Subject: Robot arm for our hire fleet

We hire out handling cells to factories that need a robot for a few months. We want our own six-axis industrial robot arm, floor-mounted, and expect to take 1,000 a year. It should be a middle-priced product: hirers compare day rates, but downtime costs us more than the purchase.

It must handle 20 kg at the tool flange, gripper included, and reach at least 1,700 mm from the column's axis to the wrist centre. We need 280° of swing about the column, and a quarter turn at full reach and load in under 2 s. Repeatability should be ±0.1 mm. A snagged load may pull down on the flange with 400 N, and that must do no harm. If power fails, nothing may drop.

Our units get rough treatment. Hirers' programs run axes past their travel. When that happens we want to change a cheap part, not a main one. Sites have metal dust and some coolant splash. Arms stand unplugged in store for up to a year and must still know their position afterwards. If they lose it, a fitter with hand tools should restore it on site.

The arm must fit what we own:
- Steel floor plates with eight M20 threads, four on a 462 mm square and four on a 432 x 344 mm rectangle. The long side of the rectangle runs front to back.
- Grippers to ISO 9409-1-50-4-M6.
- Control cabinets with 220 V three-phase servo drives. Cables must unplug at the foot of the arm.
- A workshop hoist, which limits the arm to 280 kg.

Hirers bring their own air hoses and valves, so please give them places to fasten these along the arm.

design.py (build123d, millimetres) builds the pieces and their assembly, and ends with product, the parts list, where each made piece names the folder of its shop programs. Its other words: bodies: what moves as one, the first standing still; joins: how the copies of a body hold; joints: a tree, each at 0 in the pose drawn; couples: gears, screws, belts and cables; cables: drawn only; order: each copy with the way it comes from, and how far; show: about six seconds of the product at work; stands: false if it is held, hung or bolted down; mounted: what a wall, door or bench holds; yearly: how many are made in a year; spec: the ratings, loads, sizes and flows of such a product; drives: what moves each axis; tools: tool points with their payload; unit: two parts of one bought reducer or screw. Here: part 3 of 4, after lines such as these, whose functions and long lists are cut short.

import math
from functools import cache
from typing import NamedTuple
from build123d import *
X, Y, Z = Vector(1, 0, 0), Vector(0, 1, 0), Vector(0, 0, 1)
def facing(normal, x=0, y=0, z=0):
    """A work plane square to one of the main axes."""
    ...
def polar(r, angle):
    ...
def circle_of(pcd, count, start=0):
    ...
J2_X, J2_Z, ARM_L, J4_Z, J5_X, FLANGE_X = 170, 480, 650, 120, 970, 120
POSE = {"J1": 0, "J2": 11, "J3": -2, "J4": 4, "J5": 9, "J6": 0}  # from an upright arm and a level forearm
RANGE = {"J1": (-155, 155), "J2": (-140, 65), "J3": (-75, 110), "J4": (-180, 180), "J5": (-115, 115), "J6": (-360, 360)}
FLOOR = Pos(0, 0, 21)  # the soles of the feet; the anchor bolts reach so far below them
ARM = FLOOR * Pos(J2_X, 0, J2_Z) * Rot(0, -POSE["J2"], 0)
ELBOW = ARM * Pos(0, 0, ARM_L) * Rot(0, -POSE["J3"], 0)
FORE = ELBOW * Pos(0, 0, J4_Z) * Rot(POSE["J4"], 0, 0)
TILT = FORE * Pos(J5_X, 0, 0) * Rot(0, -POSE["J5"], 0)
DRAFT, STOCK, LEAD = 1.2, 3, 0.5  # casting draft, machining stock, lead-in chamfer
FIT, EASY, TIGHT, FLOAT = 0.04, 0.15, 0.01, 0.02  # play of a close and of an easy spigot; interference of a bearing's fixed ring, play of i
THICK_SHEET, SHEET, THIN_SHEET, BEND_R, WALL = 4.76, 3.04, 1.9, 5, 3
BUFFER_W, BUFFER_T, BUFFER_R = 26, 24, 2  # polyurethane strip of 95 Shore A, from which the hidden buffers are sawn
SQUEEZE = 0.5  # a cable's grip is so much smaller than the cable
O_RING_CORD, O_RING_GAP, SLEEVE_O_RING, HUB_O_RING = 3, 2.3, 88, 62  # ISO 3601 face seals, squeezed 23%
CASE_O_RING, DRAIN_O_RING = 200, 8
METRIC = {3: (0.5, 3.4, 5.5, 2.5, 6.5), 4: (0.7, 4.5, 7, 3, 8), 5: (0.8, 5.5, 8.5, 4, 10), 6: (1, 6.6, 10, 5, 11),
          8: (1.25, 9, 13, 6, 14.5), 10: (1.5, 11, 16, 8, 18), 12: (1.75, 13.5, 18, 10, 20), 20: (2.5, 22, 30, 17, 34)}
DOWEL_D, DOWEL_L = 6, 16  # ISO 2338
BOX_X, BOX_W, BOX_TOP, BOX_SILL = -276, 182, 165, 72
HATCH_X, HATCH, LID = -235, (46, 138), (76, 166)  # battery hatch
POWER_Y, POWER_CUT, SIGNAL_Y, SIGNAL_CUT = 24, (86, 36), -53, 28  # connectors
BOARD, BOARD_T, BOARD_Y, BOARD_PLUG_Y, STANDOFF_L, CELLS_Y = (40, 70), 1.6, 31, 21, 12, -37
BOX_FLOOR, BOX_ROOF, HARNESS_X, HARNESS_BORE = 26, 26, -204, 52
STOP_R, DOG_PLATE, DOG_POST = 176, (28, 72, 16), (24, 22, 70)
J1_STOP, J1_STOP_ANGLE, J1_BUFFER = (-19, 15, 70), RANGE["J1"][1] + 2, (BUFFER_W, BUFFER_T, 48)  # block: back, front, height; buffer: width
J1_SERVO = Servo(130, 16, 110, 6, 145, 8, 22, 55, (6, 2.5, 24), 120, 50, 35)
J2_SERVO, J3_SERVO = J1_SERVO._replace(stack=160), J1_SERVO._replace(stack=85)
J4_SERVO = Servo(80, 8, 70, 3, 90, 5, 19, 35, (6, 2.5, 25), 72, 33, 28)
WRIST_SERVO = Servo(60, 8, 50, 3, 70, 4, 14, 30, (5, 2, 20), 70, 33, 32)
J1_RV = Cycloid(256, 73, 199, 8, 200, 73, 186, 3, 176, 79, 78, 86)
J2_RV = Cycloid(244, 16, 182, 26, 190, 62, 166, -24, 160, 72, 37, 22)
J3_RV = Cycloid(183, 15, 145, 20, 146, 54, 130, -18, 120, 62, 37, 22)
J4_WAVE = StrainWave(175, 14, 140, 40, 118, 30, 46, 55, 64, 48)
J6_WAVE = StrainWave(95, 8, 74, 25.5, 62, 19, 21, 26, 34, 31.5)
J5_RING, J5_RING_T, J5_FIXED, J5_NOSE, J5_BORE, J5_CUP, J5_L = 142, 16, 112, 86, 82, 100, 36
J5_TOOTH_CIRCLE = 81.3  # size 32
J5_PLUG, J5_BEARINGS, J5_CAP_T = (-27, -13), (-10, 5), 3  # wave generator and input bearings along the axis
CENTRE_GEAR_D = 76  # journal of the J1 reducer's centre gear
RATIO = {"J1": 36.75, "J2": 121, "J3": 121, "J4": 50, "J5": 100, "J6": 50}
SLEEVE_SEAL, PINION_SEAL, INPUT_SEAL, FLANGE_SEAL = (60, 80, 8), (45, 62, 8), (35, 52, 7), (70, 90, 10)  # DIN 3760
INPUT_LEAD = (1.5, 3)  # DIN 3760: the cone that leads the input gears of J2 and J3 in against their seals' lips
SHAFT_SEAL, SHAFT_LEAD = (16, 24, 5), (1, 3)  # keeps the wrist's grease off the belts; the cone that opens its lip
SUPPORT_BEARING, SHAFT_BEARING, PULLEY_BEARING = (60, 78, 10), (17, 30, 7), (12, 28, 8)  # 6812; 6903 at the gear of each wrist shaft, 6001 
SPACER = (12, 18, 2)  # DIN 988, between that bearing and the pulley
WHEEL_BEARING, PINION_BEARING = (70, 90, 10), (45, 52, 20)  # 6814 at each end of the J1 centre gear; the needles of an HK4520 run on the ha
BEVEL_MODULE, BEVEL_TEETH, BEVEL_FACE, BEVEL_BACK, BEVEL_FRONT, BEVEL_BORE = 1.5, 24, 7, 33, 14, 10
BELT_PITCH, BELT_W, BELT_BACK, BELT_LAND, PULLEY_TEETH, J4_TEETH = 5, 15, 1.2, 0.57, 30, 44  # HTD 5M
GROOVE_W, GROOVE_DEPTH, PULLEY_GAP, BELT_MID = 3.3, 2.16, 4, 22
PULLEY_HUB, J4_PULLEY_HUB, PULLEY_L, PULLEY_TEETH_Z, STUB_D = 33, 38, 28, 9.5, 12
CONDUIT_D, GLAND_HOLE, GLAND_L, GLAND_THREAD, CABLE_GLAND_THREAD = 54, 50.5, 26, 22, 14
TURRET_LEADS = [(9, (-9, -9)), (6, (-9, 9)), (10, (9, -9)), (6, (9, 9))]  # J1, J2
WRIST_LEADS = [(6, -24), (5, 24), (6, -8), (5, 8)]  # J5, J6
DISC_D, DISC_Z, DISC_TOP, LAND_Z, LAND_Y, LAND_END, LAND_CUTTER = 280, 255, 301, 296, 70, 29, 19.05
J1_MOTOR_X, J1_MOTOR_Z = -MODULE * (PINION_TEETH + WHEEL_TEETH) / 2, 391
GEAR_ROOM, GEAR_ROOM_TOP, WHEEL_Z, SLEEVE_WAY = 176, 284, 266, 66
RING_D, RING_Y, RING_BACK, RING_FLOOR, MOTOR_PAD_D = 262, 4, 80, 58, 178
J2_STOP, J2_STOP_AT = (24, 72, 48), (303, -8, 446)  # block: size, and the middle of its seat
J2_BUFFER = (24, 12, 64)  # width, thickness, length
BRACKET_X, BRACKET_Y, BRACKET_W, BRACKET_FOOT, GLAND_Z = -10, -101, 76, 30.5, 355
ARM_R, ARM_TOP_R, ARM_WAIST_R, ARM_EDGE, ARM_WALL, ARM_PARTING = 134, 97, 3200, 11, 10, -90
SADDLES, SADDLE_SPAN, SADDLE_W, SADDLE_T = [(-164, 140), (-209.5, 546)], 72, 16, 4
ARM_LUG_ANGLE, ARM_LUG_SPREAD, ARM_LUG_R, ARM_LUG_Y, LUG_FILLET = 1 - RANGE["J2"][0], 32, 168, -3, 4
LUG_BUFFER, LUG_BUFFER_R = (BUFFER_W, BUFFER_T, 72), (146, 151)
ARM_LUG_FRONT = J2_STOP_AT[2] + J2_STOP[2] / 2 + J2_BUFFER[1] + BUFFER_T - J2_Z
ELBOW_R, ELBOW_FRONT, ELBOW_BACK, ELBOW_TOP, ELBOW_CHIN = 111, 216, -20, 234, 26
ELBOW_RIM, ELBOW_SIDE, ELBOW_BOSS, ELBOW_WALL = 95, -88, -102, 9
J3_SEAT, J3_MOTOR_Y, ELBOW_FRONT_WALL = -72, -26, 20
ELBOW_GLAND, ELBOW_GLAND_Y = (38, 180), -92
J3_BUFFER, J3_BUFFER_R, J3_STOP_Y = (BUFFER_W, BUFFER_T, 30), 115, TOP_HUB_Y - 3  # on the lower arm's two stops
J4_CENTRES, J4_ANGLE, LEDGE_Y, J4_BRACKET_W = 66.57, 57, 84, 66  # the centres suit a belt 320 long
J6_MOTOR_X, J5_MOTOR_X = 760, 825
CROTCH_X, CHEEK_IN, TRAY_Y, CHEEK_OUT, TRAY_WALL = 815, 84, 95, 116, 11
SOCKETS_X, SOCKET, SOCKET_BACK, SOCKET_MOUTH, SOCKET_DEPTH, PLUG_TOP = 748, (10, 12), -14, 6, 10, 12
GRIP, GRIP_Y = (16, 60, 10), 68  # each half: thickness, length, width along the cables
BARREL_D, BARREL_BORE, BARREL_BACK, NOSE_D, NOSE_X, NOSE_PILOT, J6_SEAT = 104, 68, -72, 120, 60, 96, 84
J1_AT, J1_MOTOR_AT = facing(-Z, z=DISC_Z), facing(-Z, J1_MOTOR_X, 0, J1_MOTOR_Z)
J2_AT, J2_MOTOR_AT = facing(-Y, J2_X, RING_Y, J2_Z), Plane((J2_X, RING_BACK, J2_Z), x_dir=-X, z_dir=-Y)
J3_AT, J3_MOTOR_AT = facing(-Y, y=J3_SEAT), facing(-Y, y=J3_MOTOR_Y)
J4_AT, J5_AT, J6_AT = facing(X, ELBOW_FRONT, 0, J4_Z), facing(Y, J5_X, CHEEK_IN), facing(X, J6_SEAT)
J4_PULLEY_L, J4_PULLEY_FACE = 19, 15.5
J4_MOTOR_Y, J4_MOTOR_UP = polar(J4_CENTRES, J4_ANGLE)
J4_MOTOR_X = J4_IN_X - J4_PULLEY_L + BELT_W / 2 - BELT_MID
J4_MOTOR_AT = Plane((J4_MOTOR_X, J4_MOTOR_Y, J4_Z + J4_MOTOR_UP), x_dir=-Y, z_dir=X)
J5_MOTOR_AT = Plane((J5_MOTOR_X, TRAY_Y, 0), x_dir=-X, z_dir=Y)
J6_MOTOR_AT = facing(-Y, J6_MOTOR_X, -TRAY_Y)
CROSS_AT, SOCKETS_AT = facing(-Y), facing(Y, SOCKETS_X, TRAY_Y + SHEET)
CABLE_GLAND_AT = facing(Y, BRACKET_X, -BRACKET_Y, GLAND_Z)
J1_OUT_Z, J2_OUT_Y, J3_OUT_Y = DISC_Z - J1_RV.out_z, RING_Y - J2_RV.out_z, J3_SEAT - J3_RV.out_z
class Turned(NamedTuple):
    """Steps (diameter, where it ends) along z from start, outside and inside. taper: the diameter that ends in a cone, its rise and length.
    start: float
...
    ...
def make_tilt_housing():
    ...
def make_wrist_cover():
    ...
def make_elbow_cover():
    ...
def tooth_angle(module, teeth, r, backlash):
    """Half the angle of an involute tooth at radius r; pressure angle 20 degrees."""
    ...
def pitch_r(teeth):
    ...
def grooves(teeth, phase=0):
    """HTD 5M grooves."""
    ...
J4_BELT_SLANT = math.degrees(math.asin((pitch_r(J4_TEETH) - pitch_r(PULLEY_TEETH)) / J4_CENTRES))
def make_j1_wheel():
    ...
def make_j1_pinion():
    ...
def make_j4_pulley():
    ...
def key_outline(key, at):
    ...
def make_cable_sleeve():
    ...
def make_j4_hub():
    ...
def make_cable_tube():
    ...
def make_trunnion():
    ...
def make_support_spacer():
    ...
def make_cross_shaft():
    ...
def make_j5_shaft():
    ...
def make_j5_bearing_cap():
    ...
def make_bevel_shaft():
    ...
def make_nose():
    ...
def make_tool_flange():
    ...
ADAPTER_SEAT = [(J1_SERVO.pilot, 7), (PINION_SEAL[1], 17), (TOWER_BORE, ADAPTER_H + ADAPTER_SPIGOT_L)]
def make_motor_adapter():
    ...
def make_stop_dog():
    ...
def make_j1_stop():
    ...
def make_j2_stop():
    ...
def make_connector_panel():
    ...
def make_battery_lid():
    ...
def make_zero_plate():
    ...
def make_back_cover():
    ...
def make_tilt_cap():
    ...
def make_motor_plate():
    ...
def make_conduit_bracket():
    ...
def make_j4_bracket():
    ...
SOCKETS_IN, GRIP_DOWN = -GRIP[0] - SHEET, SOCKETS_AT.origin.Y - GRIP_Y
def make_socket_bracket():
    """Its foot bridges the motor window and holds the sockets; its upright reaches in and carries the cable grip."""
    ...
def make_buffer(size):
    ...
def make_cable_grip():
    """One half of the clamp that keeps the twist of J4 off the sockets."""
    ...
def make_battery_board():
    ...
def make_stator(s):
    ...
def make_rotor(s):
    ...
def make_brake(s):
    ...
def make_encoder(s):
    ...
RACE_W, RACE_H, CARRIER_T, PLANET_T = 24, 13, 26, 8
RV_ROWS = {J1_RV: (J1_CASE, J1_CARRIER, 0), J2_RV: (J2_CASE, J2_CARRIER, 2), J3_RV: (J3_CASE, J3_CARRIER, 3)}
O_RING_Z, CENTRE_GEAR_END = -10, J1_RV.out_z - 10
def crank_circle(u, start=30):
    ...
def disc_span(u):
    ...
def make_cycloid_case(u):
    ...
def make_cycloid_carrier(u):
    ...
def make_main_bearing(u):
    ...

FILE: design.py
def make_cycloid_disc(u):
    low, high = disc_span(u)
    lobes, thickness = 39, (high - low) / 2 - 0.5
    rim = [Vector(polar(u.race / 2 - 1.8 + 1.3 * math.cos(k * math.pi / 2), k * 90 / lobes)) for k in range(4 * lobes + 2)]
    with BuildPart() as wheel:
        pad(Face(Wire([Edge.make_three_point_arc(*rim[k:k + 3]) for k in range(1, 4 * lobes, 2)])), 0, thickness)
        for d, spots in ((u.bore + 3, [(0, 0)]), (22, crank_circle(u)), (24, crank_circle(u, 90))):
            holes(facing(Z, z=thickness), spots, d, thickness)
    return wheel.part


def make_crankshaft(u):
    low, high = disc_span(u)
    planet = 2 * Vector(crank_circle(u)[0]).length - u.sun - 1
    with BuildPart() as crank:
        turned(Turned(low - 0.5, [(22, high + 1), (min(planet, u.race - planet - u.sun - 3), high + PLANET_T + 1.5)]))
    return crank.part


def make_centre_gear():
    seat, mesh, end = DISC_Z - WHEEL_Z, disc_span(J1_RV)[1], CENTRE_GEAR_END
    journal, _, width = WHEEL_BEARING
    with BuildPart() as gear:
        turned(Turned(-GEAR_ROOM_H - width,
                      [(journal + TIGHT, -GEAR_ROOM_H), (CENTRE_GEAR_D - FIT, seat), (110, J1_RV.back - 0.2), (CENTRE_GEAR_D, J1_RV.back + RACE_H + 0.2),
                       (J1_RV.bore + 2.5, mesh + 0.2), (J1_RV.sun, mesh + PLANET_T + 1), (CENTRE_GEAR_D, end - width), (journal, end)], [(64, end)]))
        tapped(WHEEL_BOLTS.on(facing(-Z, z=seat)), through=2 - seat)
    return gear.part


def make_input_gear(bolt):
    """Drawn in the motor's frame."""
    s = J2_SERVO
    start, end, track, (rise, length) = s.pilot_h + 1, s.shaft_l + bolt.grip, INPUT_SEAL[0], INPUT_LEAD
    with BuildPart() as gear:
        turned(Turned(start, [(track, s.shaft_l + 5), (J2_RV.sun, end)], [(s.shaft, s.shaft_l), (9, end)]))
        spin([(track - 2 * rise, start), (track, start + length), (track + rise, start)], mode=CUT, closed=True)
        pad(span(0, PINION_KEYWAY[1], -s.key[0] / 2, s.key[0] / 2), 0, s.shaft_l - 10, mode=CUT)
    return gear.part


WAVE_ROWS = {J4_WAVE: (J4_CASE, J4_OUTPUT, J4_PULLEY_BOLTS), J6_WAVE: (J6_CASE, J6_OUTPUT, BEVEL_SHAFT_BOLTS)}


def make_wave_housing(u):
    with BuildPart() as housing:
        turned(Turned(-u.depth, [(u.body - FIT, 0), (u.flange, u.flange_t), (u.body, u.out_z - 3.5)], [(u.in_d + 0.4, 5 - u.depth), (u.out_d + 0.2, u.out_z - 3.5)]))
        cleared(WAVE_ROWS[u][0].on(Plane.XY))
    return housing.part


def make_wave_output(u):
    """The crossed roller bearing's inner ring with the flexspline."""
    with BuildPart() as output:
        turned(Turned(6 - u.depth, [(u.out_d - FIT, u.out_z)], [(u.out_d - 4, 3), (u.shaft + 0.4, u.out_z)]))
        tapped(WAVE_ROWS[u][1].on(facing(Z, z=u.out_z)))
    return output.part


def make_wave_generator(u):
    with BuildPart() as shaft:
        turned(Turned(-u.in_z, [(u.in_d - FIT, 7 - u.depth), (u.out_d - 4.4, 19 - u.depth), (u.shaft, u.out_z + 1)], [(u.bore, u.out_z + 1)]))
        tapped(WAVE_ROWS[u][2].on(facing(-Z, z=-u.in_z)))
    return shaft.part


HUB_KEYWAY = span(0, BEVEL_BORE / 2 + 1.4, -HUB_KEY[0] / 2, HUB_KEY[0] / 2)  # DIN 6885


def make_j5_spline():
    with BuildPart() as spline:
        turned(Turned(5 - J5_L, [(J5_CUP - 8, 2.5 - J5_RING_T), (J5_FIXED, 0), (J5_NOSE - FIT, 3)], [(J5_BORE, 3)]))
        tapped(J5_CASE.on(Plane.XY))
    return spline.part


def make_j5_output():
    with BuildPart() as output:
        turned(Turned(-J5_L, [(J5_CUP - FIT, -J5_RING_T), (J5_RING, -1)], [(0, 4 - J5_L), (J5_CUP - 7.6, 2 - J5_RING_T), (J5_FIXED + 0.2, -1)]))
        ring(J5_TOOTH_CIRCLE - 1.6, J5_TOOTH_CIRCLE, 3 - J5_L, J5_PLUG[0] - 0.2)  # the flexible cup
        tapped(J5_OUTPUT_HOLES.on(facing(-Z, z=-J5_RING_T)))
    return output.part


def make_j5_generator():
    with BuildPart() as plug:
        turned(Turned(J5_PLUG[0], [(J5_TOOTH_CIRCLE, J5_PLUG[0] + 8), (26, J5_PLUG[1])], [(BEVEL_BORE, J5_PLUG[1])]))
        pad(HUB_KEYWAY, *J5_PLUG, mode=CUT)
    return plug.part


# ================================================================ bought: transmission parts
PULLEY_D, SET_SCREW_Z, SET_SCREW_L = 2 * (pitch_r(PULLEY_TEETH) - BELT_LAND), 5, 6
PULLEY_HUBS = {J4_SERVO: J4_PULLEY_HUB, WRIST_SERVO: PULLEY_HUB}


def key_top(s):
    return s.shaft / 2 + s.key[1]


def make_pulley(s):
    with BuildPart() as pulley:
        turned(Turned(0, [(PULLEY_HUBS[s], 8), (51, PULLEY_TEETH_Z), (PULLEY_D, 26.5), (51, PULLEY_L)], [(s.shaft, PULLEY_L)]))
        pad(grooves(PULLEY_TEETH), PULLEY_TEETH_Z, 26.5, mode=CUT)
        pad(span(0, key_top(s) + 0.3, -s.key[0] / 2, s.key[0] / 2), 0, PULLEY_L, mode=CUT)
        pad(disc(5, (0, SET_SCREW_Z)), 0, PULLEY_HUBS[s] / 2, Plane.YZ, CUT)
    return pulley.part


def make_plain_pulley():
    """Without flanges, so that the endless belt slides on."""
    with BuildPart() as pulley:
        turned(Turned(0, [(PULLEY_HUB, PULLEY_TEETH_Z), (PULLEY_D, PULLEY_L)], [(STUB_D, PULLEY_L)]))
        pad(grooves(PULLEY_TEETH), PULLEY_TEETH_Z, PULLEY_L, mode=CUT)
        pad(span(0, STUB_D / 2 + 1.8, -PULLEY_KEY[0] / 2, PULLEY_KEY[0] / 2), 0, PULLEY_L, mode=CUT)  # DIN 6885
    return pulley.part


def make_set_screw():
    with BuildPart() as screw:
        spin(contour(-SET_SCREW_L, [(5, 0)], 1))
        pad(hexagon(2.5), 0, -3, mode=CUT)
    return screw.part


def make_belt(driven, centres):
    """From a motor's pulley at the origin to the driven one on +x."""
    small, large = pitch_r(PULLEY_TEETH), pitch_r(driven)
    slant = math.asin((large - small) / centres)
    run, wrap = centres * math.cos(slant), large * (math.pi + 2 * slant)
    teeth = round((2 * run + wrap + small * (math.pi - 2 * slant)) / BELT_PITCH)

    def point(s, depth):
        turn = math.pi / 2 + slant - min(max(s - run, 0), wrap) / large - max(s - 2 * run - wrap, 0) / small
        share = min(s / run, 1) - min(max(s - run - wrap, 0) / run, 1)
        r = small + (large - small) * share - BELT_LAND - depth
        return centres * share + r * math.cos(turn), r * math.sin(turn)

    half = [(0.6, 1.9), (1.1, 1.6), (1.4, 1), (1.6, 0)]
    tooth = [(-u, h) for u, h in half[::-1]] + half
    with BuildPart() as belt:
        pad(oval([((0, 0), small), ((centres, 0), large)], -BELT_BACK), -BELT_W / 2, BELT_W / 2)
        pad(outline([point((k + 0.5) * BELT_PITCH + u, h) for k in range(teeth) for u, h in tooth]), -BELT_W, BELT_W, mode=CUT)
    return belt.part


def make_bevel_gear():
    """A mitre gear; its apex is the origin."""
    m, pitch = BEVEL_MODULE, BEVEL_MODULE * BEVEL_TEETH / 2
    slant = pitch * math.sqrt(2)
    heights = [m * k for k in (-1.25, -0.6, 0, 0.5, 1)]
    flank = [(math.tan(math.pi / 4 + math.atan(h / slant)), tooth_angle(m, 2 * slant / m, slant + h, 0.06) * math.sqrt(2)) for h in heights]
    rays = [polar(r, 360 * (k + 0.25) / BEVEL_TEETH + side * a) for k in range(BEVEL_TEETH) for side in (-1, 1) for r, a in flank[::-side]]
    toe = pitch - BEVEL_FACE / math.sqrt(2)
    with BuildPart() as gear:
        loft([Pos(0, 0, z) * outline([(x * z, y * z) for x, y in rays]) for z in (10, 22)], ruled=True)
        spin([(4 * toe - 2 * BEVEL_FRONT - 2, BEVEL_FRONT), (2 * toe + 4, toe - 2), (2 * pitch + 4, pitch - 2), (2 * pitch - 5, pitch + 2.5)], mode=KEEP)
        spin(contour(pitch, [(26, BEVEL_BACK)], 1))
        spin(contour(BEVEL_FRONT, [(BEVEL_BORE, BEVEL_BACK)], -1), mode=CUT)
        pad(HUB_KEYWAY, BEVEL_FRONT, BEVEL_BACK, mode=CUT)
    return gear.part


def make_key(key):
    with BuildPart() as bar:
        pad(key_outline(key, 0), -key[1], key[0] - key[1], Plane.YZ)
    return bar.part


def make_bearing_ring(size, outer):
    """The row of balls, which keeps the rings together, is drawn as a bead on the inner ring"""
    d, od, width = size
    between = d + 0.32 * (od - d)
    with BuildPart() as race:
        turned(Turned(0, [(od if outer else between, width)], [(between + 0.1 if outer else d, width)]))
        with Locations((0, 0, width / 2)):
            Torus((d + od) / 4, (od - d) / 7 + 0.05 * outer, mode=CUT if outer else Mode.ADD)
    return race.part


def make_needle_bearing():
    """Cup, needles and lips are drawn as one ring"""
    d, od, width = PINION_BEARING
    with BuildPart() as bearing:
        turned(Turned(0, [(od, width)], [(d, width)]))
    return bearing.part


def make_seal(size):
    d, od, w = size
    with BuildPart() as seal:
        case, lip, waist = [d + share * (od - d) for share in (0.75, 0.3, 0.18)]
        spin([(od - 1, 0), (od, 0.8), (od, w - 0.8), (od - 1, w), (case, w), (case, 0.3 * w), (lip, 0.3 * w), (lip, w - 0.5),
              (waist, w - 0.5), (d - 0.3, 0.7 * w), (waist, 0.3 * w), (waist, 0)], closed=True)
    return seal.part


def make_o_ring(inside):
    with BuildPart() as o_ring:
        Torus((inside + O_RING_CORD) / 2, O_RING_CORD / 2)
    return o_ring.part


# ================================================================ bought: fasteners and fittings
def hexagon(flats):
    return outline(circle_of(flats / math.cos(math.pi / 6), 6))


@cache
def make_screw(norm, m, length):
    pitch, _, head, key, _ = METRIC[m]
    top = [(head, 0), (head, 0.9 * m), (head - 0.2 * m, m)]
    if norm == BUTTON:
        top, key = [(1.9 * m, 0), (1.9 * m, 0.1 * m), (1.5 * m, 0.38 * m), (0.9 * m, 0.55 * m)], (m + 1) / 2
    with BuildPart() as screw:
        spin([(m - pitch, -length), (m, pitch / 2 - length), (m, 0), *top])
        pad(hexagon(key), top[-1][1] * 0.45, m, mode=CUT)
    return screw.part


def make_washer(size):
    with BuildPart() as washer:
        ring(*size[:2], 0, size[2])
    return washer.part


def make_dowel():
    with BuildPart() as dowel:
        spin(contour(0, [(DOWEL_D, DOWEL_L)], 1))
    return dowel.part


def make_nipple():
    with BuildPart() as nipple:
        spin([(5, -5.5), (6, -5), (6, 4), (4.5, 6), (6.5, 8), (6.5, 9), (4, 10.5)])
        pad(hexagon(7), 0, 3)
    return nipple.part


def make_outlet_plug():
    with BuildPart() as plug:
        spin(contour(-OUTLET_L, [(OUTLET_M, 0)], 1))
        pad(hexagon(5), 0, -4, mode=CUT)
    return plug.part


def make_standoff():
    with BuildPart() as standoff:
        pad(hexagon(5.5), 0, -STANDOFF_L)
        holes(Plane.XY, [(0, 0)], 3, STANDOFF_L)
    return standoff.part


def make_gland():
    with BuildPart() as gland:
        turned(Turned(-GLAND_THREAD, [(50, 0), (68, 6), (62, 12), (66, GLAND_L)], [(42, 2), (CONDUIT_D + 1, GLAND_L)]))
    return gland.part


def make_cable_gland():
    """Its two halves and four slit grommets are drawn as one"""
    with BuildPart() as gland:
        turned(Turned(-CABLE_GLAND_THREAD, [(50, 0), (68, 6), (60, GLAND_L)], [(42, 6), (0, GLAND_L)]))
        for d, spot in TURRET_LEADS:
            holes(facing(Z, z=GLAND_L), [spot], d - SQUEEZE, GLAND_L)
    return gland.part


def make_gland_nut():
    with BuildPart() as nut:
        pad(hexagon(57), 0, -7)
        holes(Plane.XY, [(0, 0)], 50, 7)
    return nut.part


def make_lock_nut():
    with BuildPart() as nut:
        pad(hexagon(18), 0, 6)
        spin([(18, 0), (21, 1.1), (21, 4.9), (18, 6)], mode=KEEP)
        holes(facing(Z, z=6), [(0, 0)], JACKS.m, 6)
    return nut.part


def make_cable_bush():
    with BuildPart() as bush:
        turned(Turned(-10, [(HARNESS_BORE + 0.6, 0), (58, 2)], [(48, 2)]))
    return bush.part


LUG_L, LUG_D = 15, 5.6


def make_earth_lug():
    with BuildPart() as lug:
        pad(oval([((0, 0), 5), ((LUG_L - 4, 0), 2)]), 0, EARTH_BOLT.grip)
        ring(3.6, LUG_D, LUG_L - 6, LUG_L, facing(X, z=LUG_D / 2 + 0.1))
        holes(facing(Z, z=EARTH_BOLT.grip), [(0, 0)], 5.3, EARTH_BOLT.grip)
    return lug.part


def make_power_socket():
    with BuildPart() as socket:
        pad(oblong((113, 43), radius=4), 0, POWER_BOLTS.grip)
        pad(oblong((93, 43), radius=6), 0, 28)
        pad(oblong((85, 35), radius=3), 0, -14)
        pad(oblong(POWER_CUT, radius=3), 16, 28, mode=CUT)
        for x in (-28, 28):
            pad(disc(6, (x, 14)), -26, 26, SIDE)  # pins for the hood's levers
        holes(facing(Z, z=16), [(13 * i - 33, 11 * k - 11) for i in range(3) for k in range(3)], 6, 8)  # 40 A
        holes(facing(Z, z=16), [(6 * i + 5, 8 * k - 12) for i in range(6) for k in range(4)], 3, 8)  # 10 A
        cleared(POWER_BOLTS.on(Plane.XY))
    return socket.part


def make_signal_socket():
    with BuildPart() as socket:
        pad(oblong((38, 38), radius=4), 0, SIGNAL_BOLTS.grip)
        turned(Turned(-14, [(27, 1), (30, 18)], [(0, 8), (25, 18)]))
        pad(span(11, 13, -1.5, 1.5), 8, 17)
        cleared(SIGNAL_BOLTS.on(Plane.XY))
    return socket.part


def make_wrist_socket():
    x, y = SOCKET[0] / 2, SOCKET[1] / 2
    with BuildPart() as socket:
        pad(oblong(SOCKET, radius=0.5), SOCKET_BACK, SOCKET_MOUTH)
        pad(span(-x - 2, x + 2, 1 - y, y - 1), -SHEET, -SHEET - 1.5)
        pad(outline([(-y - 0.7, 0), (y + 0.7, 0), (y, 3), (-y, 3)]), -3, 3, Plane.YZ)  # barbs that snap through the bracket
        pad(outline([(-x, SOCKET_MOUTH), (-x - 0.8, 3), (-x, 3)]), -1.5, 1.5, SIDE)  # catch for the plug's latch
        pad(oblong([size - 2 for size in SOCKET]), SOCKET_MOUTH, SOCKET_MOUTH - SOCKET_DEPTH, mode=CUT)
    return socket.part


def make_wrist_plug():
    latch = [(0, 7), (-1, 7), (-1, 2.9), (-0.2, 2.9), (-1, 1), (-2, 1), (-2, PLUG_TOP), (-1, PLUG_TOP), (-1, 8.5), (0, 8.5)]
    with BuildPart() as plug:
        pad(oblong(SOCKET, radius=0.5), SOCKET_MOUTH, PLUG_TOP)
        pad(oblong([size - 2 - FIT for size in SOCKET]), SOCKET_MOUTH, SOCKET_MOUTH - SOCKET_DEPTH)
        pad(Pos(-SOCKET[0] / 2, 0) * outline(latch), -2, 2, SIDE)
    return plug.part


CELL_D, CELL_L, CELL_PITCH, CELL_Z = 14.3, 50.3, 17, -9.5


def make_cell_holder():
    with BuildPart() as holder:
        pad(oblong((35, 57), radius=2), 0, -14)
        for side in (1, -1):
            pad(disc(CELL_D, (side * CELL_PITCH / 2, CELL_Z)), -CELL_L / 2, CELL_L / 2, SIDE, CUT)
            pad(oblong((CELL_D - 1, CELL_L), (side * CELL_PITCH / 2, 0)), CELL_Z, -14, mode=CUT)
        holes(Plane.XY, CELL_BOLTS.spots, CELL_BOLTS.m, CELL_BOLTS.depth)
    return holder.part


def make_cell():
    with BuildPart() as cell:
        spin(contour(0, [(CELL_D, CELL_L - 1.2), (5.1, CELL_L)], 1))
    return cell.part


def make_saddle():
    """It squeezes the conduit, and its rib lies in a corrugation."""
    r, edge, rib = CONDUIT_D / 2, SADDLE_W / 2, 1
    with BuildPart() as saddle:
        pad(oblong((SADDLE_SPAN + 14, SADDLE_W), radius=3), 0, -SADDLE_T)
        for grow, start, end, mode in ((1.5, -edge, edge, Mode.ADD), (-0.3, -edge, -rib, CUT), (-2, -rib, rib, CUT), (-0.3, rib, edge, CUT)):
            pad(disc(2 * (r + grow), (0, -r)) - span(-40, 40, -r, 10) + span(-r - grow, r + grow, -r, 0), start, end, SIDE, mode)
        tapped(SADDLE_BOLTS[0].on(Plane.XY), through=SADDLE_T)
    return saddle.part

# ================================================================ assembly
BOLTED = [ANCHORS, JACKS, J1_CARRIER, PANEL_BOLTS, POWER_BOLTS, SIGNAL_BOLTS, LID_BOLTS, STANDOFF_BOLTS, BOARD_BOLTS, CELL_BOLTS, ZERO_BOLTS, EARTH_BOLT, HARNESS_BOLTS,
          J1_STOP_BOLTS, WHEEL_BOLTS, J1_CASE, DOG_BOLTS, ADAPTER_BOLTS, J1_MOTOR, PINION_BOLT, *BRACKET_BOLTS, J2_CASE, J2_MOTOR, J2_INPUT_BOLT,
          J2_STOP_BOLTS, J2_CARRIER, J3_CARRIER, ARM_EARTH_BOLT, *SADDLE_BOLTS, J3_CASE, J3_MOTOR, J3_INPUT_BOLT, J4_CASE, J4_PULLEY_BOLTS, J4_MOTOR, LEDGE_BOLTS,
          BACK_BOLTS, ELBOW_COVER_BOLTS, SPARE_BOLTS, J4_OUTPUT, ROOT_BOLTS, FORK_BOLTS, J5_CASE, PLUG_BOLT, *PULLEY_BOLTS, J5_MOTOR, J6_MOTOR, *PLATE_BOLTS,
          SOCKET_BOLTS, GRIP_BOLTS, *WRIST_COVER_BOLTS, J5_OUTPUT, TRUNNION_BOLTS, CAP_BOLTS, J6_CASE, NOSE_BOLTS, BEVEL_SHAFT_BOLTS, *BEVEL_BOLTS, J6_OUTPUT, CABLE_TUBE_BOLTS]


def at(link, face, height=0):
    return link * face.offset(height).location


def screws(m, length, norm="ISO4762"):
    return [at(b.link, b.seat, b.washer) * Pos(*p) * make_screw(norm, m, length) for b in BOLTED if (b.norm, b.m, b.length) == (norm, m, length) for p in b.spots]


def washers(bolts, size):
    return each(make_washer(size), [at(bolts.link, bolts.seat) * Pos(*p) for p in bolts.spots])


def main_bearings(place, u):
    bearing = make_main_bearing(u)
    return [place * Pos(0, 0, z) * bearing for z in (u.back, u.body_top - RACE_H)]


def cycloid_discs(place, u):
    wheel, (low, high) = make_cycloid_disc(u), disc_span(u)
    return [place * Pos(0, 0, z) * wheel for z in (low, (low + high) / 2 + 0.5)]


def crankshafts(place, u):
    crank = make_crankshaft(u)
    return [place * Pos(*p) * crank for p in crank_circle(u)]


def on_flank(seat, side, root, middle):
    """A buffer's place on a drafted flank of the lower arm. root and middle: how far to the right the draft begins, and the buffer lies."""
    return at(ARM, SIDE, root) * seat * Rot(side * (90 + DRAFT), 0, 0) * Pos(0, side * (middle - root))


def each(piece, places):
    return [place * piece for place in places]


J1, J2, J3, J4, J5, J6 = at(FLOOR, J1_AT), at(FLOOR, J2_AT), at(ELBOW, J3_AT), at(ELBOW, J4_AT), at(FORE, J5_AT), at(TILT, J6_AT)
J2_OUT, J3_OUT = at(ARM, facing(-Y, y=RING_Y)), at(ARM, facing(-Y, 0, J3_SEAT, ARM_L))
M1, M2, M3 = at(FLOOR, J1_MOTOR_AT), at(FLOOR, J2_MOTOR_AT), at(ELBOW, J3_MOTOR_AT)
M4, M5, M6 = at(ELBOW, J4_MOTOR_AT), at(FORE, J5_MOTOR_AT), at(FORE, J6_MOTOR_AT)
J4_BELT = at(ELBOW, facing(X, *J4_MOTOR_AT.origin)) * Rot(0, 0, J4_ANGLE + 180)
ROTORS = [J4_BELT * Rot(0, 0, J4_BELT_SLANT), *(at(FORE, b.face) for b in PLATE_BOLTS)]
CROSS, SPINDLE, HUB = at(TILT, CROSS_AT), at(TILT, ALONG), at(FORE, J4_OUTPUT.face)
PULLEYS = [place * Pos(0, 0, PULLEY_GAP) for place in ROTORS]
PLAIN_PULLEYS = [J5 * Pos(0, 0, CHEEK_T + PULLEY_GAP), CROSS * Pos(0, 0, TRAY_Y + PULLEY_GAP)]
CENTRE_BEARING_AT, WHEEL_BEARING_AT, PINION_BEARING_AT = J1 * Pos(0, 0, CENTRE_GEAR_END - WHEEL_BEARING[2]), FLOOR * Pos(0, 0, GEAR_ROOM_TOP), FLOOR * Pos(J1_MOTOR_X, 0, PINION_BEARING_Z)
SHAFT_BEARINGS, PULLEY_BEARINGS = [(CROSS * Pos(0, 0, cross), J5 * Pos(0, 0, j5)) for cross, j5 in zip(CROSS_BEARINGS, J5_BEARINGS)]
SOCKETS = [at(FORE, SOCKETS_AT) * Pos(0, -z) for _, z in WRIST_LEADS]
GLANDS = [at(FLOOR, facing(-Y, BRACKET_X, BRACKET_Y, GLAND_Z)), at(ELBOW, GLAND_AT), at(FLOOR, CABLE_GLAND_AT)]
GLAND_WALLS = [THICK_SHEET, ELBOW_SIDE + ELBOW_WALL - ELBOW_GLAND_Y, THICK_SHEET]
SWING_BUFFERS = [at(FLOOR * Rot(0, 0, s * J1_STOP_ANGLE), facing(Y * -s, STOP_R, s * (DOG_POST[1] / 2 + J1_BUFFER[1]), BOX_TOP + J1_STOP[2] - J1_BUFFER[2] / 2)) for s in (1, -1)]
LUG_BUFFERS = [on_flank(Rot(0, 0, ARM_LUG_ANGLE + turn) * Pos(r, offset), side, -ARM_PARTING, LUG_BUFFER[2] / 2 - ARM_LUG_Y)
               for side, turn, r, offset in zip((1, -1), (0, ARM_LUG_SPREAD), LUG_BUFFER_R, (ARM_LUG_FRONT, 0))]
BUFFERS = [on_flank(elbow_stop(side), side, root, BUFFER_W / 2 - J3_STOP_Y) * Rot(0, 0, 90) for side, root in J3_STOP_ROOTS.items()]

if __name__ == "__main__":
    assembly = Compound(children=[
        FLOOR * make_base(),  # Base-1
        at(FLOOR, PANEL_BOLTS.face) * make_connector_panel(),  # Connector panel-1
        at(FLOOR, POWER_BOLTS.face) * make_power_socket(),  # Power socket-1
        at(FLOOR, SIGNAL_BOLTS.face) * make_signal_socket(),  # Signal socket-1
        at(FLOOR, LID_BOLTS.face) * make_battery_lid(),  # Battery lid-1
        *each(make_standoff(), [at(FLOOR, STANDOFF_BOLTS.face) * Pos(*p) for p in STANDOFF_BOLTS.spots]),  # Standoff
        at(FLOOR, BOARD_BOLTS.face) * make_battery_board(),  # Battery board-1
        at(FLOOR, CELL_BOLTS.face) * make_cell_holder(),  # Cell holder-1
        *each(make_cell(), [at(FLOOR, facing(Y, HATCH_X + s * CELL_PITCH / 2, CELLS_Y - CELL_L / 2, BOX_TOP + CELL_Z)) for s in (1, -1)]),  # Cell
        at(FLOOR, ZERO_BOLTS.face) * make_zero_plate(),  # Zero plate-1
        at(FLOOR, J1_STOP_BOLTS.face) * make_j1_stop(),  # J1 stop-1
        *each(make_buffer(J1_BUFFER), SWING_BUFFERS),  # Swing buffer
        *each(make_buffer(J3_BUFFER), BUFFERS),  # Buffer
        at(FLOOR, J1_DRAIN_AT, -O_RING_GAP / 2) * make_o_ring(DRAIN_O_RING),  # Drain O-ring-1
        FLOOR * Pos(0, 0, J1_OUT_Z) * make_cable_sleeve(),  # Cable sleeve-1
        FLOOR * Pos(0, 0, J1_OUT_Z - O_RING_GAP / 2) * make_o_ring(SLEEVE_O_RING),  # Sleeve O-ring-1
        *each(make_cable_bush(), (at(FLOOR, J1_CARRIER.seat), FLOOR * Pos(0, 0, J1_OUT_Z + SLEEVE_L))),  # Cable bush
        *each(make_earth_lug(), [at(b.link, b.face) for b in (EARTH_BOLT, ARM_EARTH_BOLT)]),  # Earth lug
        J1 * Pos(0, 0, -O_RING_GAP / 2) * make_o_ring(CASE_O_RING),  # J1 O-ring-1
        J1 * make_cycloid_case(J1_RV),  # J1 reducer case-1
        J1 * make_cycloid_carrier(J1_RV),  # J1 carrier-1
        *main_bearings(J1, J1_RV),  # J1 main bearing
        *cycloid_discs(J1, J1_RV),  # J1 cycloid disc
        *crankshafts(J1, J1_RV),  # J1 crankshaft
        J1 * make_centre_gear(),  # J1 input gear-1
        FLOOR * Pos(0, 0, WHEEL_Z) * make_j1_wheel(),  # J1 wheel-1
        CENTRE_BEARING_AT * make_bearing_ring(WHEEL_BEARING, False),  # J1 centre bearing inner-1
        CENTRE_BEARING_AT * make_bearing_ring(WHEEL_BEARING, True),  # J1 centre bearing outer-1
        WHEEL_BEARING_AT * make_bearing_ring(WHEEL_BEARING, False),  # Wheel bearing inner-1
        WHEEL_BEARING_AT * make_bearing_ring(WHEEL_BEARING, True),  # Wheel bearing outer-1
        PINION_BEARING_AT * make_needle_bearing(),  # Pinion bearing-1
        FLOOR * make_turret(),  # Turret-1
        J1 * Pos(0, 0, -SLEEVE_SEAL_H) * make_seal(SLEEVE_SEAL),  # Sleeve seal-1
        at(FLOOR, DOG_BOLTS.face) * make_stop_dog(),  # Stop dog-1
        at(FLOOR, ADAPTER_BOLTS.face) * make_motor_adapter(),  # Motor adapter-1
        M1 * Pos(0, 0, ADAPTER_SEAT[1][1] - PINION_SEAL[2]) * make_seal(PINION_SEAL),  # Pinion seal-1
        FLOOR * Pos(J1_MOTOR_X, 0, PINION_Z) * make_j1_pinion(),  # J1 pinion-1
        M1 * make_stator(J1_SERVO),  # J1 stator-1
        M1 * make_rotor(J1_SERVO),  # J1 rotor-1
        M1 * make_brake(J1_SERVO),  # J1 brake-1
        M1 * make_encoder(J1_SERVO),  # J1 encoder-1
        *each(make_conduit_bracket(), [at(FLOOR, Plane((BRACKET_X, s * BRACKET_Y, LAND_Z), x_dir=Y * -s)) for s in (1, -1)]),  # Conduit bracket
        *each(make_gland(), GLANDS[:2]),  # Conduit gland
        GLANDS[2] * make_cable_gland(),  # Cable gland-1
        *each(make_gland_nut(), [place * Pos(0, 0, -wall) for place, wall in zip(GLANDS, GLAND_WALLS)]),  # Gland nut
        J2 * make_cycloid_case(J2_RV),  # J2 reducer case-1
        J2 * Pos(0, 0, O_RING_Z) * make_o_ring(J2_RV.spigot - 5),  # J2 O-ring-1
        J2_OUT * make_cycloid_carrier(J2_RV),  # J2 carrier-1
        *main_bearings(J2_OUT, J2_RV),  # J2 main bearing
        *cycloid_discs(J2_OUT, J2_RV),  # J2 cycloid disc
        *crankshafts(J2_OUT, J2_RV),  # J2 crankshaft
        M2 * make_input_gear(J2_INPUT_BOLT),  # J2 input gear-1
        *each(make_seal(INPUT_SEAL), [place * Pos(0, 0, MOTOR_SEAT[1][1] - INPUT_SEAL[2]) for place in (M2, M3)]),  # Input seal
        M2 * make_stator(J2_SERVO),  # J2 stator-1
        M2 * make_rotor(J2_SERVO),  # J2 rotor-1
        M2 * make_brake(J2_SERVO),  # J2 brake-1
        M2 * make_encoder(J2_SERVO),  # J2 encoder-1
        at(FLOOR, facing(X, *J2_STOP_AT)) * make_j2_stop(),  # J2 stop-1
        FLOOR * Pos(J2_STOP_AT) * Pos(J2_STOP[0] / 2, 0, (J2_STOP[2] - EASY) / 2) * make_buffer(J2_BUFFER),  # Shoulder buffer-1
        ARM * make_lower_arm(),  # Lower arm-1
        *each(make_buffer(LUG_BUFFER), LUG_BUFFERS),  # Lug buffer
        *washers(J2_CARRIER, J2_WASHER),  # Washer M12
        *washers(J3_CARRIER, J3_WASHER),  # Washer M10
        *each(make_o_ring(HUB_O_RING), [at(ARM, b.face, O_RING_GAP / 2) for b in (J2_CARRIER, J3_CARRIER)]),  # Hub O-ring
        *each(make_saddle(), [at(b.link, b.face) for b in (*SADDLE_BOLTS, HARNESS_BOLTS)]),  # Conduit saddle
        ELBOW * make_elbow_housing(),  # Elbow housing-1
        J3 * make_cycloid_case(J3_RV),  # J3 reducer case-1
        J3 * Pos(0, 0, O_RING_Z) * make_o_ring(J3_RV.spigot - 5),  # J3 O-ring-1
        J3_OUT * make_cycloid_carrier(J3_RV),  # J3 carrier-1
        *main_bearings(J3_OUT, J3_RV),  # J3 main bearing
        *cycloid_discs(J3_OUT, J3_RV),  # J3 cycloid disc
        *crankshafts(J3_OUT, J3_RV),  # J3 crankshaft
        M3 * make_input_gear(J3_INPUT_BOLT),  # J3 input gear-1
        M3 * make_stator(J3_SERVO),  # J3 stator-1
        M3 * make_rotor(J3_SERVO),  # J3 rotor-1
        M3 * make_brake(J3_SERVO),  # J3 brake-1
        M3 * make_encoder(J3_SERVO),  # J3 encoder-1
        J4 * make_wave_housing(J4_WAVE),  # J4 reducer housing-1
        at(FORE, facing(X, ELBOW_FRONT)) * make_wave_output(J4_WAVE),  # J4 flexspline-1
        J4 * make_wave_generator(J4_WAVE),  # J4 wave generator-1
        J4 * Pos(0, 0, -J4_WAVE.in_z - J4_PULLEY_L) * make_j4_pulley(),  # J4 pulley-1
        at(ELBOW, facing(X, J4_MOTOR_X, LEDGE_Y + THICK_SHEET, J4_Z + J4_MOTOR_UP)) * make_j4_bracket(),  # J4 bracket-1
        *washers(LEDGE_BOLTS, LEDGE_WASHER),  # Washer M5
        M4 * make_stator(J4_SERVO),  # J4 stator-1
        ROTORS[0] * make_rotor(J4_SERVO),  # J4 rotor-1
        M4 * make_brake(J4_SERVO),  # J4 brake-1
        M4 * make_encoder(J4_SERVO),  # J4 encoder-1
        PULLEYS[0] * make_pulley(J4_SERVO),  # J4 motor pulley-1
        *each(make_stator(WRIST_SERVO), (M5, M6)),  # Wrist stator
        *each(make_rotor(WRIST_SERVO), ROTORS[1:]),  # Wrist rotor
        *each(make_brake(WRIST_SERVO), (M5, M6)),  # Wrist brake
        *each(make_encoder(WRIST_SERVO), (M5, M6)),  # Wrist encoder
        *each(make_pulley(WRIST_SERVO), PULLEYS[1:]),  # Pulley
        *each(make_plain_pulley(), PLAIN_PULLEYS),  # Plain pulley
        *each(make_washer(PULLEY_WASHER), [at(b.link, b.face) for b in PULLEY_BOLTS]),  # Pulley washer
        *each(make_set_screw(), [at(place, facing(X, key_top(s) + SET_SCREW_L, 0, SET_SCREW_Z)) for place, s in zip(PULLEYS, (J4_SERVO, WRIST_SERVO, WRIST_SERVO))]),  # Set screw
        J4_BELT * Pos(0, 0, BELT_MID) * make_belt(J4_TEETH, J4_CENTRES),  # J4 belt-1
        at(ELBOW, BACK_BOLTS.face) * make_back_cover(),  # Back cover-1
        at(ELBOW, facing(-Y, y=ELBOW_RIM)) * make_elbow_cover(),  # Elbow cover-1
        HUB * make_j4_hub(),  # J4 hub-1
        HUB * make_cable_tube(),  # Cable tube-1
        *washers(CABLE_TUBE_BOLTS, TUBE_WASHER),  # Wave spring washer
        FORE * make_forearm_tube(),  # Forearm tube-1
        FORE * make_wrist_fork(),  # Wrist fork-1
        at(FORE, SOCKETS_AT) * Pos(-SOCKETS_IN, 0) * Rot(180, 0, 0) * make_socket_bracket(),  # Socket bracket-1
        *each(make_cable_grip(), [at(FORE, Plane((SOCKETS_X, GRIP_Y + s * GRIP[2] / 2, 0), x_dir=X * s, z_dir=Y * -s)) for s in (1, -1)]),  # Cable grip
        *each(make_wrist_socket(), SOCKETS),  # Wrist socket
        *each(make_wrist_plug(), SOCKETS),  # Wrist plug
        *each(make_motor_plate(), ROTORS[1:]),  # Motor plate
        *(washer for bolts in PLATE_BOLTS for washer in washers(bolts, PLATE_WASHER)),  # Washer M4
        ROTORS[1] * Pos(0, 0, BELT_MID) * make_belt(PULLEY_TEETH, J5_X - J5_MOTOR_X),  # J5 belt-1
        ROTORS[2] * Pos(0, 0, BELT_MID) * make_belt(PULLEY_TEETH, J5_X - J6_MOTOR_X),  # J6 belt-1
        *each(make_wrist_cover(), [at(FORE, b.face) * Pos(J5_X, 0) for b in WRIST_COVER_BOLTS]),  # Wrist cover
        J5 * make_j5_spline(),  # J5 reducer housing-1
        at(TILT, facing(Y, y=CHEEK_IN)) * make_j5_output(),  # J5 flexspline-1
        J5 * make_j5_generator(),  # J5 wave generator-1
        J5 * make_j5_shaft(),  # J5 shaft-1
        J5 * make_j5_bearing_cap(),  # J5 bearing cap-1
        TILT * make_tilt_housing(),  # Tilt housing-1
        at(TILT, CAP_BOLTS.face) * make_tilt_cap(),  # Tilt cap-1
        CROSS * make_trunnion(),  # Trunnion-1
        CROSS * Pos(0, 0, BEARING_Y) * make_bearing_ring(SUPPORT_BEARING, False),  # Support bearing inner-1
        CROSS * Pos(0, 0, BEARING_Y) * make_bearing_ring(SUPPORT_BEARING, True),  # Support bearing outer-1
        CROSS * Pos(0, 0, BEARING_Y - SUPPORT_SPACER_L) * make_support_spacer(),  # Support spacer-1
        *each(make_bearing_ring(SHAFT_BEARING, False), SHAFT_BEARINGS),  # Shaft bearing inner
        *each(make_bearing_ring(SHAFT_BEARING, True), SHAFT_BEARINGS),  # Shaft bearing outer
        *each(make_bearing_ring(PULLEY_BEARING, False), PULLEY_BEARINGS),  # Pulley bearing inner
        *each(make_bearing_ring(PULLEY_BEARING, True), PULLEY_BEARINGS),  # Pulley bearing outer
        *each(make_seal(SHAFT_SEAL), [at(place, facing(-Z, z=SEAL_DEPTH)) for place in SHAFT_BEARINGS]),  # Shaft seal
        CROSS * make_cross_shaft(),  # Cross shaft-1
        *each(make_washer(SPACER), [place * Pos(0, 0, PULLEY_BEARING[2]) for place in PULLEY_BEARINGS]),  # Spacer ring
        *each(make_key(PULLEY_KEY), [place * Pos(STUB_D / 2, 0, z) for place, z in ((CROSS, PULLEY_KEY_Z), (J5, PULLEY_KEY_Z - CHEEK_IN))]),  # Pulley key
        *each(make_bevel_gear(), (SPINDLE, CROSS)),  # Bevel gear
        *each(make_key(HUB_KEY), [place * Pos(BEVEL_BORE / 2, 0, z) for place, z in ((SPINDLE, BEVEL_KEY_Z), (CROSS, BEVEL_KEY_Z), (J5, PLUG_KEY_Z))]),  # Hub key
        *each(make_washer(END_WASHER), [at(b.link, b.face) for b in (*BEVEL_BOLTS, PLUG_BOLT)]),  # Washer
        SPINDLE * make_bevel_shaft(),  # Bevel shaft-1
        J6 * make_wave_housing(J6_WAVE),  # J6 reducer housing-1
        J6 * make_wave_output(J6_WAVE),  # J6 flexspline-1
        J6 * make_wave_generator(J6_WAVE),  # J6 wave generator-1
        at(TILT, NOSE_BOLTS.face) * make_nose(),  # Nose-1
        at(TILT, facing(-X, NOSE_X + NOSE.inside[1][1])) * make_seal(FLANGE_SEAL),  # Flange seal-1

        at(TILT, J6_OUTPUT.face) * make_tool_flange(),  # Tool flange-1
        *each(make_dowel(), [at(link, face, -DOWEL_L / 2) * Pos(*spot) for _, link, face, spot in DOWELS]),  # Dowel
        *each(make_nipple(), [at(n.link, n.face) for n, _ in NIPPLES]),  # Grease nipple
        *each(make_outlet_plug(), [at(link, mouth) for link, mouth, _ in OUTLETS]),  # Grease plug
        *each(make_lock_nut(), [at(FLOOR, JACKS.face) * Pos(*p) for p in JACKS.spots]),  # Lock nut
        *screws(3, 6),  # Cap screw M3x6
        *screws(3, 10),  # Cap screw M3x10
        *screws(3, 16),  # Cap screw M3x16
        *screws(4, 8),  # Cap screw M4x8
        *screws(4, 12),  # Cap screw M4x12
        *screws(4, 16),  # Cap screw M4x16
        *screws(4, 25),  # Cap screw M4x25
        *screws(4, 30),  # Cap screw M4x30
        *screws(4, 35),  # Cap screw M4x35
        *screws(4, 50),  # Cap screw M4x50
        *screws(5, 8),  # Cap screw M5x8
        *screws(5, 10),  # Cap screw M5x10
        *screws(5, 12),  # Cap screw M5x12
        *screws(5, 20),  # Cap screw M5x20
        *screws(6, 8),  # Cap screw M6x8
        *screws(6, 16),  # Cap screw M6x16
        *screws(6, 25),  # Cap screw M6x25
        *screws(8, 30),  # Cap screw M8x30
        *screws(8, 40),  # Cap screw M8x40
        *screws(8, 60),  # Cap screw M8x60
        *screws(8, 80),  # Cap screw M8x80
        *screws(10, 25),  # Cap screw M10x25
        *screws(10, 35),  # Cap screw M10x35
        *screws(10, 60),  # Cap screw M10x60
        *screws(12, 30),  # Cap screw M12x30
        *screws(12, 35),  # Cap screw M12x35
        *screws(12, 40),  # Cap screw M12x40
        *screws(12, 60),  # Cap screw M12x60
        *screws(20, 50),  # Cap screw M20x50
        *screws(3, 6, BUTTON),  # Button screw M3x6
        *screws(4, 6, BUTTON),  # Button screw M4x6
        *screws(4, 8, BUTTON),  # Button screw M4x8
        *screws(4, 10, BUTTON),  # Button screw M4x10
        *screws(4, 12, BUTTON),  # Button screw M4x12
        *screws(5, 12, BUTTON),  # Button screw M5x12
        *screws(5, 16, BUTTON),  # Button screw M5x16
    ])


# ================================================================ product
def screw_name(bolts):
    return f"{'Button screw' if bolts.norm == BUTTON else 'Cap screw'} M{bolts.m}x{bolts.length}"


def row(bolts):
    """The copies of a row of screws."""
    earlier = BOLTED[:[b is bolts for b in BOLTED].index(True)]
    first = sum(len(b.spots) for b in earlier if b.size == bolts.size)
    return [f"{screw_name(bolts)}-{first + k + 1}" for k in range(len(bolts.spots))]


def copies(*names):
    """A bare name stands for its first copy, (name, n) for the first n."""
    return [c for n in names for c in ([f"{n[0]}-{k + 1}" for k in range(n[1])] if isinstance(n, tuple) else [n if n.rpartition("-")[2].isdigit() else f"{n}-1"])]


def point(link, *p):
    return [round(v, 4) for v in (link * Pos(*p)).position]


def heading(link, way):
    return [round(v, 7) for v in (link * Pos(Vector(way).normalized())).position - link.position]


def made(name, material, finish):
    return {name: {"folder": name.lower().replace(" ", "_"), "material": material, "finish": finish}}


def bought(name, finish, grams, material="alloy steel", **more):
    return {"bought": name, "material": material, "finish": finish, "grams": grams, **more}


def threads(bolts, face=Plane.XY, depth=0):
    return [{"male": False, "d": bolts.m, "pitch": METRIC[bolts.m][0], "from": point(face.location, *p), "to": point(face.location, *p, -(depth or bolts.depth))} for p in bolts.spots]


def thread(male, d, pitch, length):
    return [{"male": male, "d": d, "pitch": pitch, "from": [0, 0, 0], "to": [0, 0, -length]}]


def servo_pieces(axis, s, rating, brake, grams):
    name = f"AC servo motor, {s.frame} flange, 220 V {rating}, with 24 V spring brake of {brake} N m and 17-bit absolute encoder"
    shaft_end = {"threads": threads(PINION_BOLT, facing(Z, z=s.shaft_l))} if s.frame == J1_SERVO.frame else {}
    return {f"{axis} stator": bought(name, BLACK, 0.55 * grams), f"{axis} rotor": bought(name, STEEL, 0.25 * grams, **shaft_end),
            f"{axis} brake": bought(name, BLACK, 0.15 * grams), f"{axis} encoder": bought(name, BLACK, 0.05 * grams, "aluminium")}


def cycloid_pieces(axis, u, size, grams):
    name = f"cycloidal reducer {size}, {RATIO[axis]} to 1"
    case, gear = ({"threads": threads(J1_CASE_HOLES, facing(-Z))}, {"threads": threads(WHEEL_BOLTS, facing(-Z, z=DISC_Z - WHEEL_Z), 11)}) if u == J1_RV else ({}, {})
    parts = {"reducer case": case, "carrier": {"threads": threads(RV_ROWS[u][1], facing(Z, z=u.out_z))}, "main bearing": {}, "cycloid disc": {}, "crankshaft": {}, "input gear": gear,
             "centre bearing inner": {}, "centre bearing outer": {}}
    return {f"{axis} {part}": bought(name, STEEL, mass, **more) for (part, more), mass in zip(parts.items(), grams)}


def wave_pieces(axis, u, name, grams):
    return {f"{axis} reducer housing": bought(name, STEEL, grams[0]),
            f"{axis} flexspline": bought(name, STEEL, grams[1], threads=threads(WAVE_ROWS[u][1], facing(Z, z=u.out_z))),
            f"{axis} wave generator": bought(name, STEEL, grams[2], threads=threads(WAVE_ROWS[u][2], facing(-Z, z=-u.in_z)))}


def pulley_piece(s, grams):
    return bought(f"timing pulley HTD 5M, {PULLEY_TEETH} teeth, {BELT_W} mm belt, bore {s.shaft}, keyway", "aluminium", grams, "aluminium 6061",
                  threads=[{"male": False, "d": 5, "pitch": 0.8, "from": [key_top(s) + 0.3, 0, SET_SCREW_Z], "to": [PULLEY_HUBS[s] / 2, 0, SET_SCREW_Z]}])


def seal_piece(size, grams):
    return bought("rotary shaft seal {} x {} x {}, type A, nbr".format(*size), "black rubber", grams, "rubber NBR")


def bearing_pieces(name, kind, size, grams):
    return {part: bought("{}, {} x {} x {}".format(kind, *size), STEEL, mass) for part, mass in zip(rings(name), grams)}


def motor_case(axis, k=1):
    return [f"{axis} {part}-{k}" for part in ("stator", "brake", "encoder")]


def motor(axis, k=1):
    return [*motor_case(axis, k), f"{axis} rotor-{k}"]


def carried(axis):
    return copies(f"{axis} carrier", (f"{axis} main bearing", 2), (f"{axis} cycloid disc", 2), (f"{axis} crankshaft", 3))


def cycloid(axis):
    return [f"{axis} reducer case", f"{axis} input gear", *carried(axis)]


def wave(axis):
    return [f"{axis} {part}" for part in ("reducer housing", "flexspline", "wave generator")]


def put(names, link=FLOOR, way=None, travel=0):
    step = {"put": [names] if isinstance(names, str) and names[0] == "@" else copies(*([names] if isinstance(names, (str, tuple)) else names))}
    return {**step, "from": heading(link, way), "travel": travel} if way is not None else step


def fed(names, link, *moves):
    """Put in by several straight moves, listed from its place outward."""
    return {**put(names), "path": [[v * move.length for v in heading(link, move)] for move in moves]}


def screw_in(bolts):
    return {"put": row(bolts), "from": heading(bolts.link, bolts.face.z_dir), "travel": bolts.length + 2}


def tuck_in(bolts):
    """Screws that come in from the side, one by one, before they are driven."""
    out = [(bolts.face.from_local_coords(p) - bolts.face.origin).normalized() * 200 for p in bolts.spots]
    return [fed(name, bolts.link, bolts.face.z_dir * (bolts.length + 2), way) for name, way in zip(row(bolts), out)]


def group(name, *steps):
    return {"group": name, "steps": list(steps)}


def nipple(k):
    seat = NIPPLES[k - 1][0]
    return put(f"Grease nipple-{k}", seat.link, seat.face.z_dir, 20)


def pulley(name, k):
    place = PULLEYS[k - 1]
    return [put(name, place, Z, 40), put(f"Set screw-{k}", place, X, 12)]


def housed(shaft, k):
    """The gear's bearing is pressed on at the bench and goes in with the shaft. The pulley's is pressed on by its inner ring while the shaft stands on its collar."""
    place = SHAFT_BEARINGS[k - 1]
    return [put(f"Shaft seal-{k}", place, -Z, 20), group(f"{shaft} with bearing", put(shaft), put([f"{ring}-{k}" for ring in rings("Shaft bearing")], place, Z, 100)),
            put(f"@{shaft} with bearing", place, -Z, 100), put([f"{ring}-{k}" for ring in rings("Pulley bearing")], place, Z, 50), put(f"Spacer ring-{k}", place, Z, 40)]


def plain_pulley(k):
    place = PLAIN_PULLEYS[k - 1]
    return [put(f"Plain pulley-{k}", place, Z, 40), put(f"Pulley washer-{k}", place, Z, 10), screw_in(PULLEY_BOLTS[k - 1])]


def grease_plug(k):
    link, mouth, _ = OUTLETS[k - 1]
    return put(f"Grease plug-{k}", link, mouth.z_dir, 20)


def rings(name):
    return [f"{name} inner", f"{name} outer"]


def hinge(name, on, moves, place, way=Z):
    joint = {"name": name, "type": "hinge", "on": on, "moves": moves, "at": point(place), "axis": heading(place, way)}
    return {**joint, "range": [end - POSE[name] for end in RANGE[name]]} if name in RANGE else joint


RED, BLACK, STEEL, AMBER = "#e3141b paint", "#1d1d1d paint", "bright steel", "#b4602c rubber"
CAST_ALU, ALU, MILD, GEAR_STEEL = "aluminium A356", "aluminium 6061-T6", "mild steel S235", "case-hardening steel 16MnCr5"
J5_UNIT = "strain wave reducer, short hat unit 32 with crossed roller bearing, 100 to 1, 96 N m, 233 N m peak"
J2_WASHERS, J3_WASHERS = ("Washer M12", len(J2_CARRIER.spots)), ("Washer M10", len(J3_CARRIER.spots))
J4_WASHERS, TUBE_WASHERS = ("Washer M5", len(LEDGE_BOLTS.spots)), ("Wave spring washer", len(CABLE_TUBE_BOLTS.spots))
J5_WASHERS, J6_WASHERS = [[f"Washer M4-{side * len(b.spots) + k + 1}" for k in range(len(b.spots))] for side, b in enumerate(PLATE_BOLTS)]

BODIES = {
    "base": [*carried("J1"), "Base", "Connector panel", "Power socket", "Signal socket", "Battery lid", ("Standoff", 4), "Battery board", "Cell holder", ("Cell", 2),
             "Zero plate", "J1 stop", ("Swing buffer", 2), "Cable sleeve", "Sleeve O-ring", ("Cable bush", 2), "Earth lug", "Conduit saddle-3", ("Lock nut", 4),
             "J1 centre bearing outer", "Drain O-ring", "Grease plug"],
    "turret": ["Turret", "J1 reducer case", "J1 O-ring", "Sleeve seal", "Stop dog", "Motor adapter", "Pinion seal", *motor_case("J1"), *motor_case("J2"), ("Conduit bracket", 2),
               "Conduit gland", "Gland nut", "Cable gland", "Gland nut-3", "J2 reducer case", "J2 O-ring", "Input seal", "J2 stop", "Shoulder buffer",
               "Wheel bearing outer", "Pinion bearing"],
    "arm": ["Lower arm", *carried("J2"), *carried("J3"), ("Hub O-ring", 2), ("Conduit saddle", 2), J2_WASHERS, J3_WASHERS, "Earth lug-2", ("Buffer", 2), ("Lug buffer", 2)],
    "elbow": ["Elbow housing", "J3 reducer case", "J3 O-ring", "Input seal-2", *motor_case("J3"), *motor_case("J4"), "J4 reducer housing", "J4 bracket", J4_WASHERS, "J4 belt",
              "Back cover", "Elbow cover", "Conduit gland-2", "Gland nut-2"],
    "forearm": ["Forearm tube", "J4 flexspline", "J4 hub", "Cable tube", TUBE_WASHERS, "Wrist fork", ("Motor plate", 2), *J5_WASHERS, *J6_WASHERS, *motor_case("Wrist"), *motor_case("Wrist", 2),
                "J5 belt", "J6 belt", ("Wrist cover", 2), "J5 reducer housing", "Support bearing outer",
                "J5 bearing cap", "Shaft bearing outer-2", "Pulley bearing outer-2", "Shaft seal-2", "Socket bracket", ("Cable grip", 2), ("Wrist socket", 4), ("Wrist plug", 4)],
    "tilt": ["Tilt housing", "J5 flexspline", "Tilt cap", "Trunnion", "Support bearing inner", "Shaft bearing outer", "Pulley bearing outer", "J6 reducer housing", "Nose", "Flange seal",
             "Shaft seal", "Grease plug-2", "Support spacer"],
    "flange": ["Tool flange", "J6 flexspline"],
    "J1 wheel": ["J1 wheel", "J1 input gear", "J1 centre bearing inner", "Wheel bearing inner"], "J1 rotor": ["J1 rotor", "J1 pinion"],
    "J2 rotor": ["J2 rotor", "J2 input gear"], "J3 rotor": ["J3 rotor", "J3 input gear"],
    "J4 input": ["J4 wave generator", "J4 pulley"], "J4 rotor": ["J4 rotor", "J4 motor pulley", "Set screw"],
    "J5 input": ["J5 shaft", "J5 wave generator", "Shaft bearing inner-2", "Pulley bearing inner-2", "Spacer ring-2", "Pulley key-2", "Hub key-3", "Washer-3", "Plain pulley", "Pulley washer"],
    "J5 rotor": ["Wrist rotor", "Pulley", "Set screw-2"],
    "J6 input": ["J6 wave generator", "Bevel shaft", "Bevel gear", "Hub key", "Washer"],
    "J6 cross shaft": ["Cross shaft", "Shaft bearing inner", "Pulley bearing inner", "Spacer ring", "Pulley key", "Bevel gear-2", "Hub key-2", "Washer-2", "Plain pulley-2", "Pulley washer-2"],
    "J6 rotor": ["Wrist rotor-2", "Pulley-2", "Set screw-3"],
}

# The base stands on trestles, open below. The belts are endless, not wound: each is hung on its motor's flanged pulley and slid over the plain one,
# and the motor is drawn back in its slots by a spring balance while its screws are tightened
# The reducers get their dowels at the bench press. So does J1 its wheel bearing, while the centre gear stands on a tube that reaches up through the carrier's bore.
# The wrist motors go in with their short leads plugged on. These and the harness are drawn out of the left motor window, where the harness gets its bracket.
ORDER = [
    put("Base"), put("Cable sleeve", FLOOR, Z, 40), put(["Sleeve O-ring", "Drain O-ring"], FLOOR, Z, 140), grease_plug(1),
    group("J1 reducer", put([*cycloid("J1"), *rings("J1 centre bearing")]), put("Dowel-1", FLOOR, -Z, 30), put("Dowel-2", FLOOR, Z, 60),
          put("J1 wheel", FLOOR, Z, 60), screw_in(WHEEL_BOLTS), put(rings("Wheel bearing"), FLOOR, Z, 40)),
    put("@J1 reducer", FLOOR, Z, 160), screw_in(J1_CARRIER),
    put(["Cable bush-1", "Earth lug"], FLOOR, -Z, 190), screw_in(EARTH_BOLT), put("J1 O-ring", FLOOR, Z, 70),
    put("Zero plate", FLOOR, X, 80), screw_in(ZERO_BOLTS), put("J1 stop", FLOOR, Z, 150), screw_in(J1_STOP_BOLTS),
    *(put(f"Swing buffer-{k + 1}", place, Z, 30) for k, place in enumerate(SWING_BUFFERS)),
    group("turret", put("Turret"), put("Sleeve seal", FLOOR, -Z, 60), put("Input seal-1", FLOOR, Y, 40), put("Pinion bearing", FLOOR, Z, 60),
          put("Stop dog", FLOOR, -Z, 30), screw_in(DOG_BOLTS), nipple(1), nipple(2)),
    put("@turret", FLOOR, Z, 140), screw_in(J1_CASE), put("Cable bush-2", FLOOR, Z, 400),
    put("Motor adapter", FLOOR, Z, 350), screw_in(ADAPTER_BOLTS), put("Pinion seal", FLOOR, Z, 320),
    group("J1 drive", put(motor("J1")), put("J1 pinion", FLOOR, -Z, 70), screw_in(PINION_BOLT)),
    put("Conduit bracket-1", FLOOR, Z, 400), screw_in(BRACKET_BOLTS[0]), put("Conduit gland-1", FLOOR, -Y, 80), put("Gland nut-1", FLOOR, Y, 22),
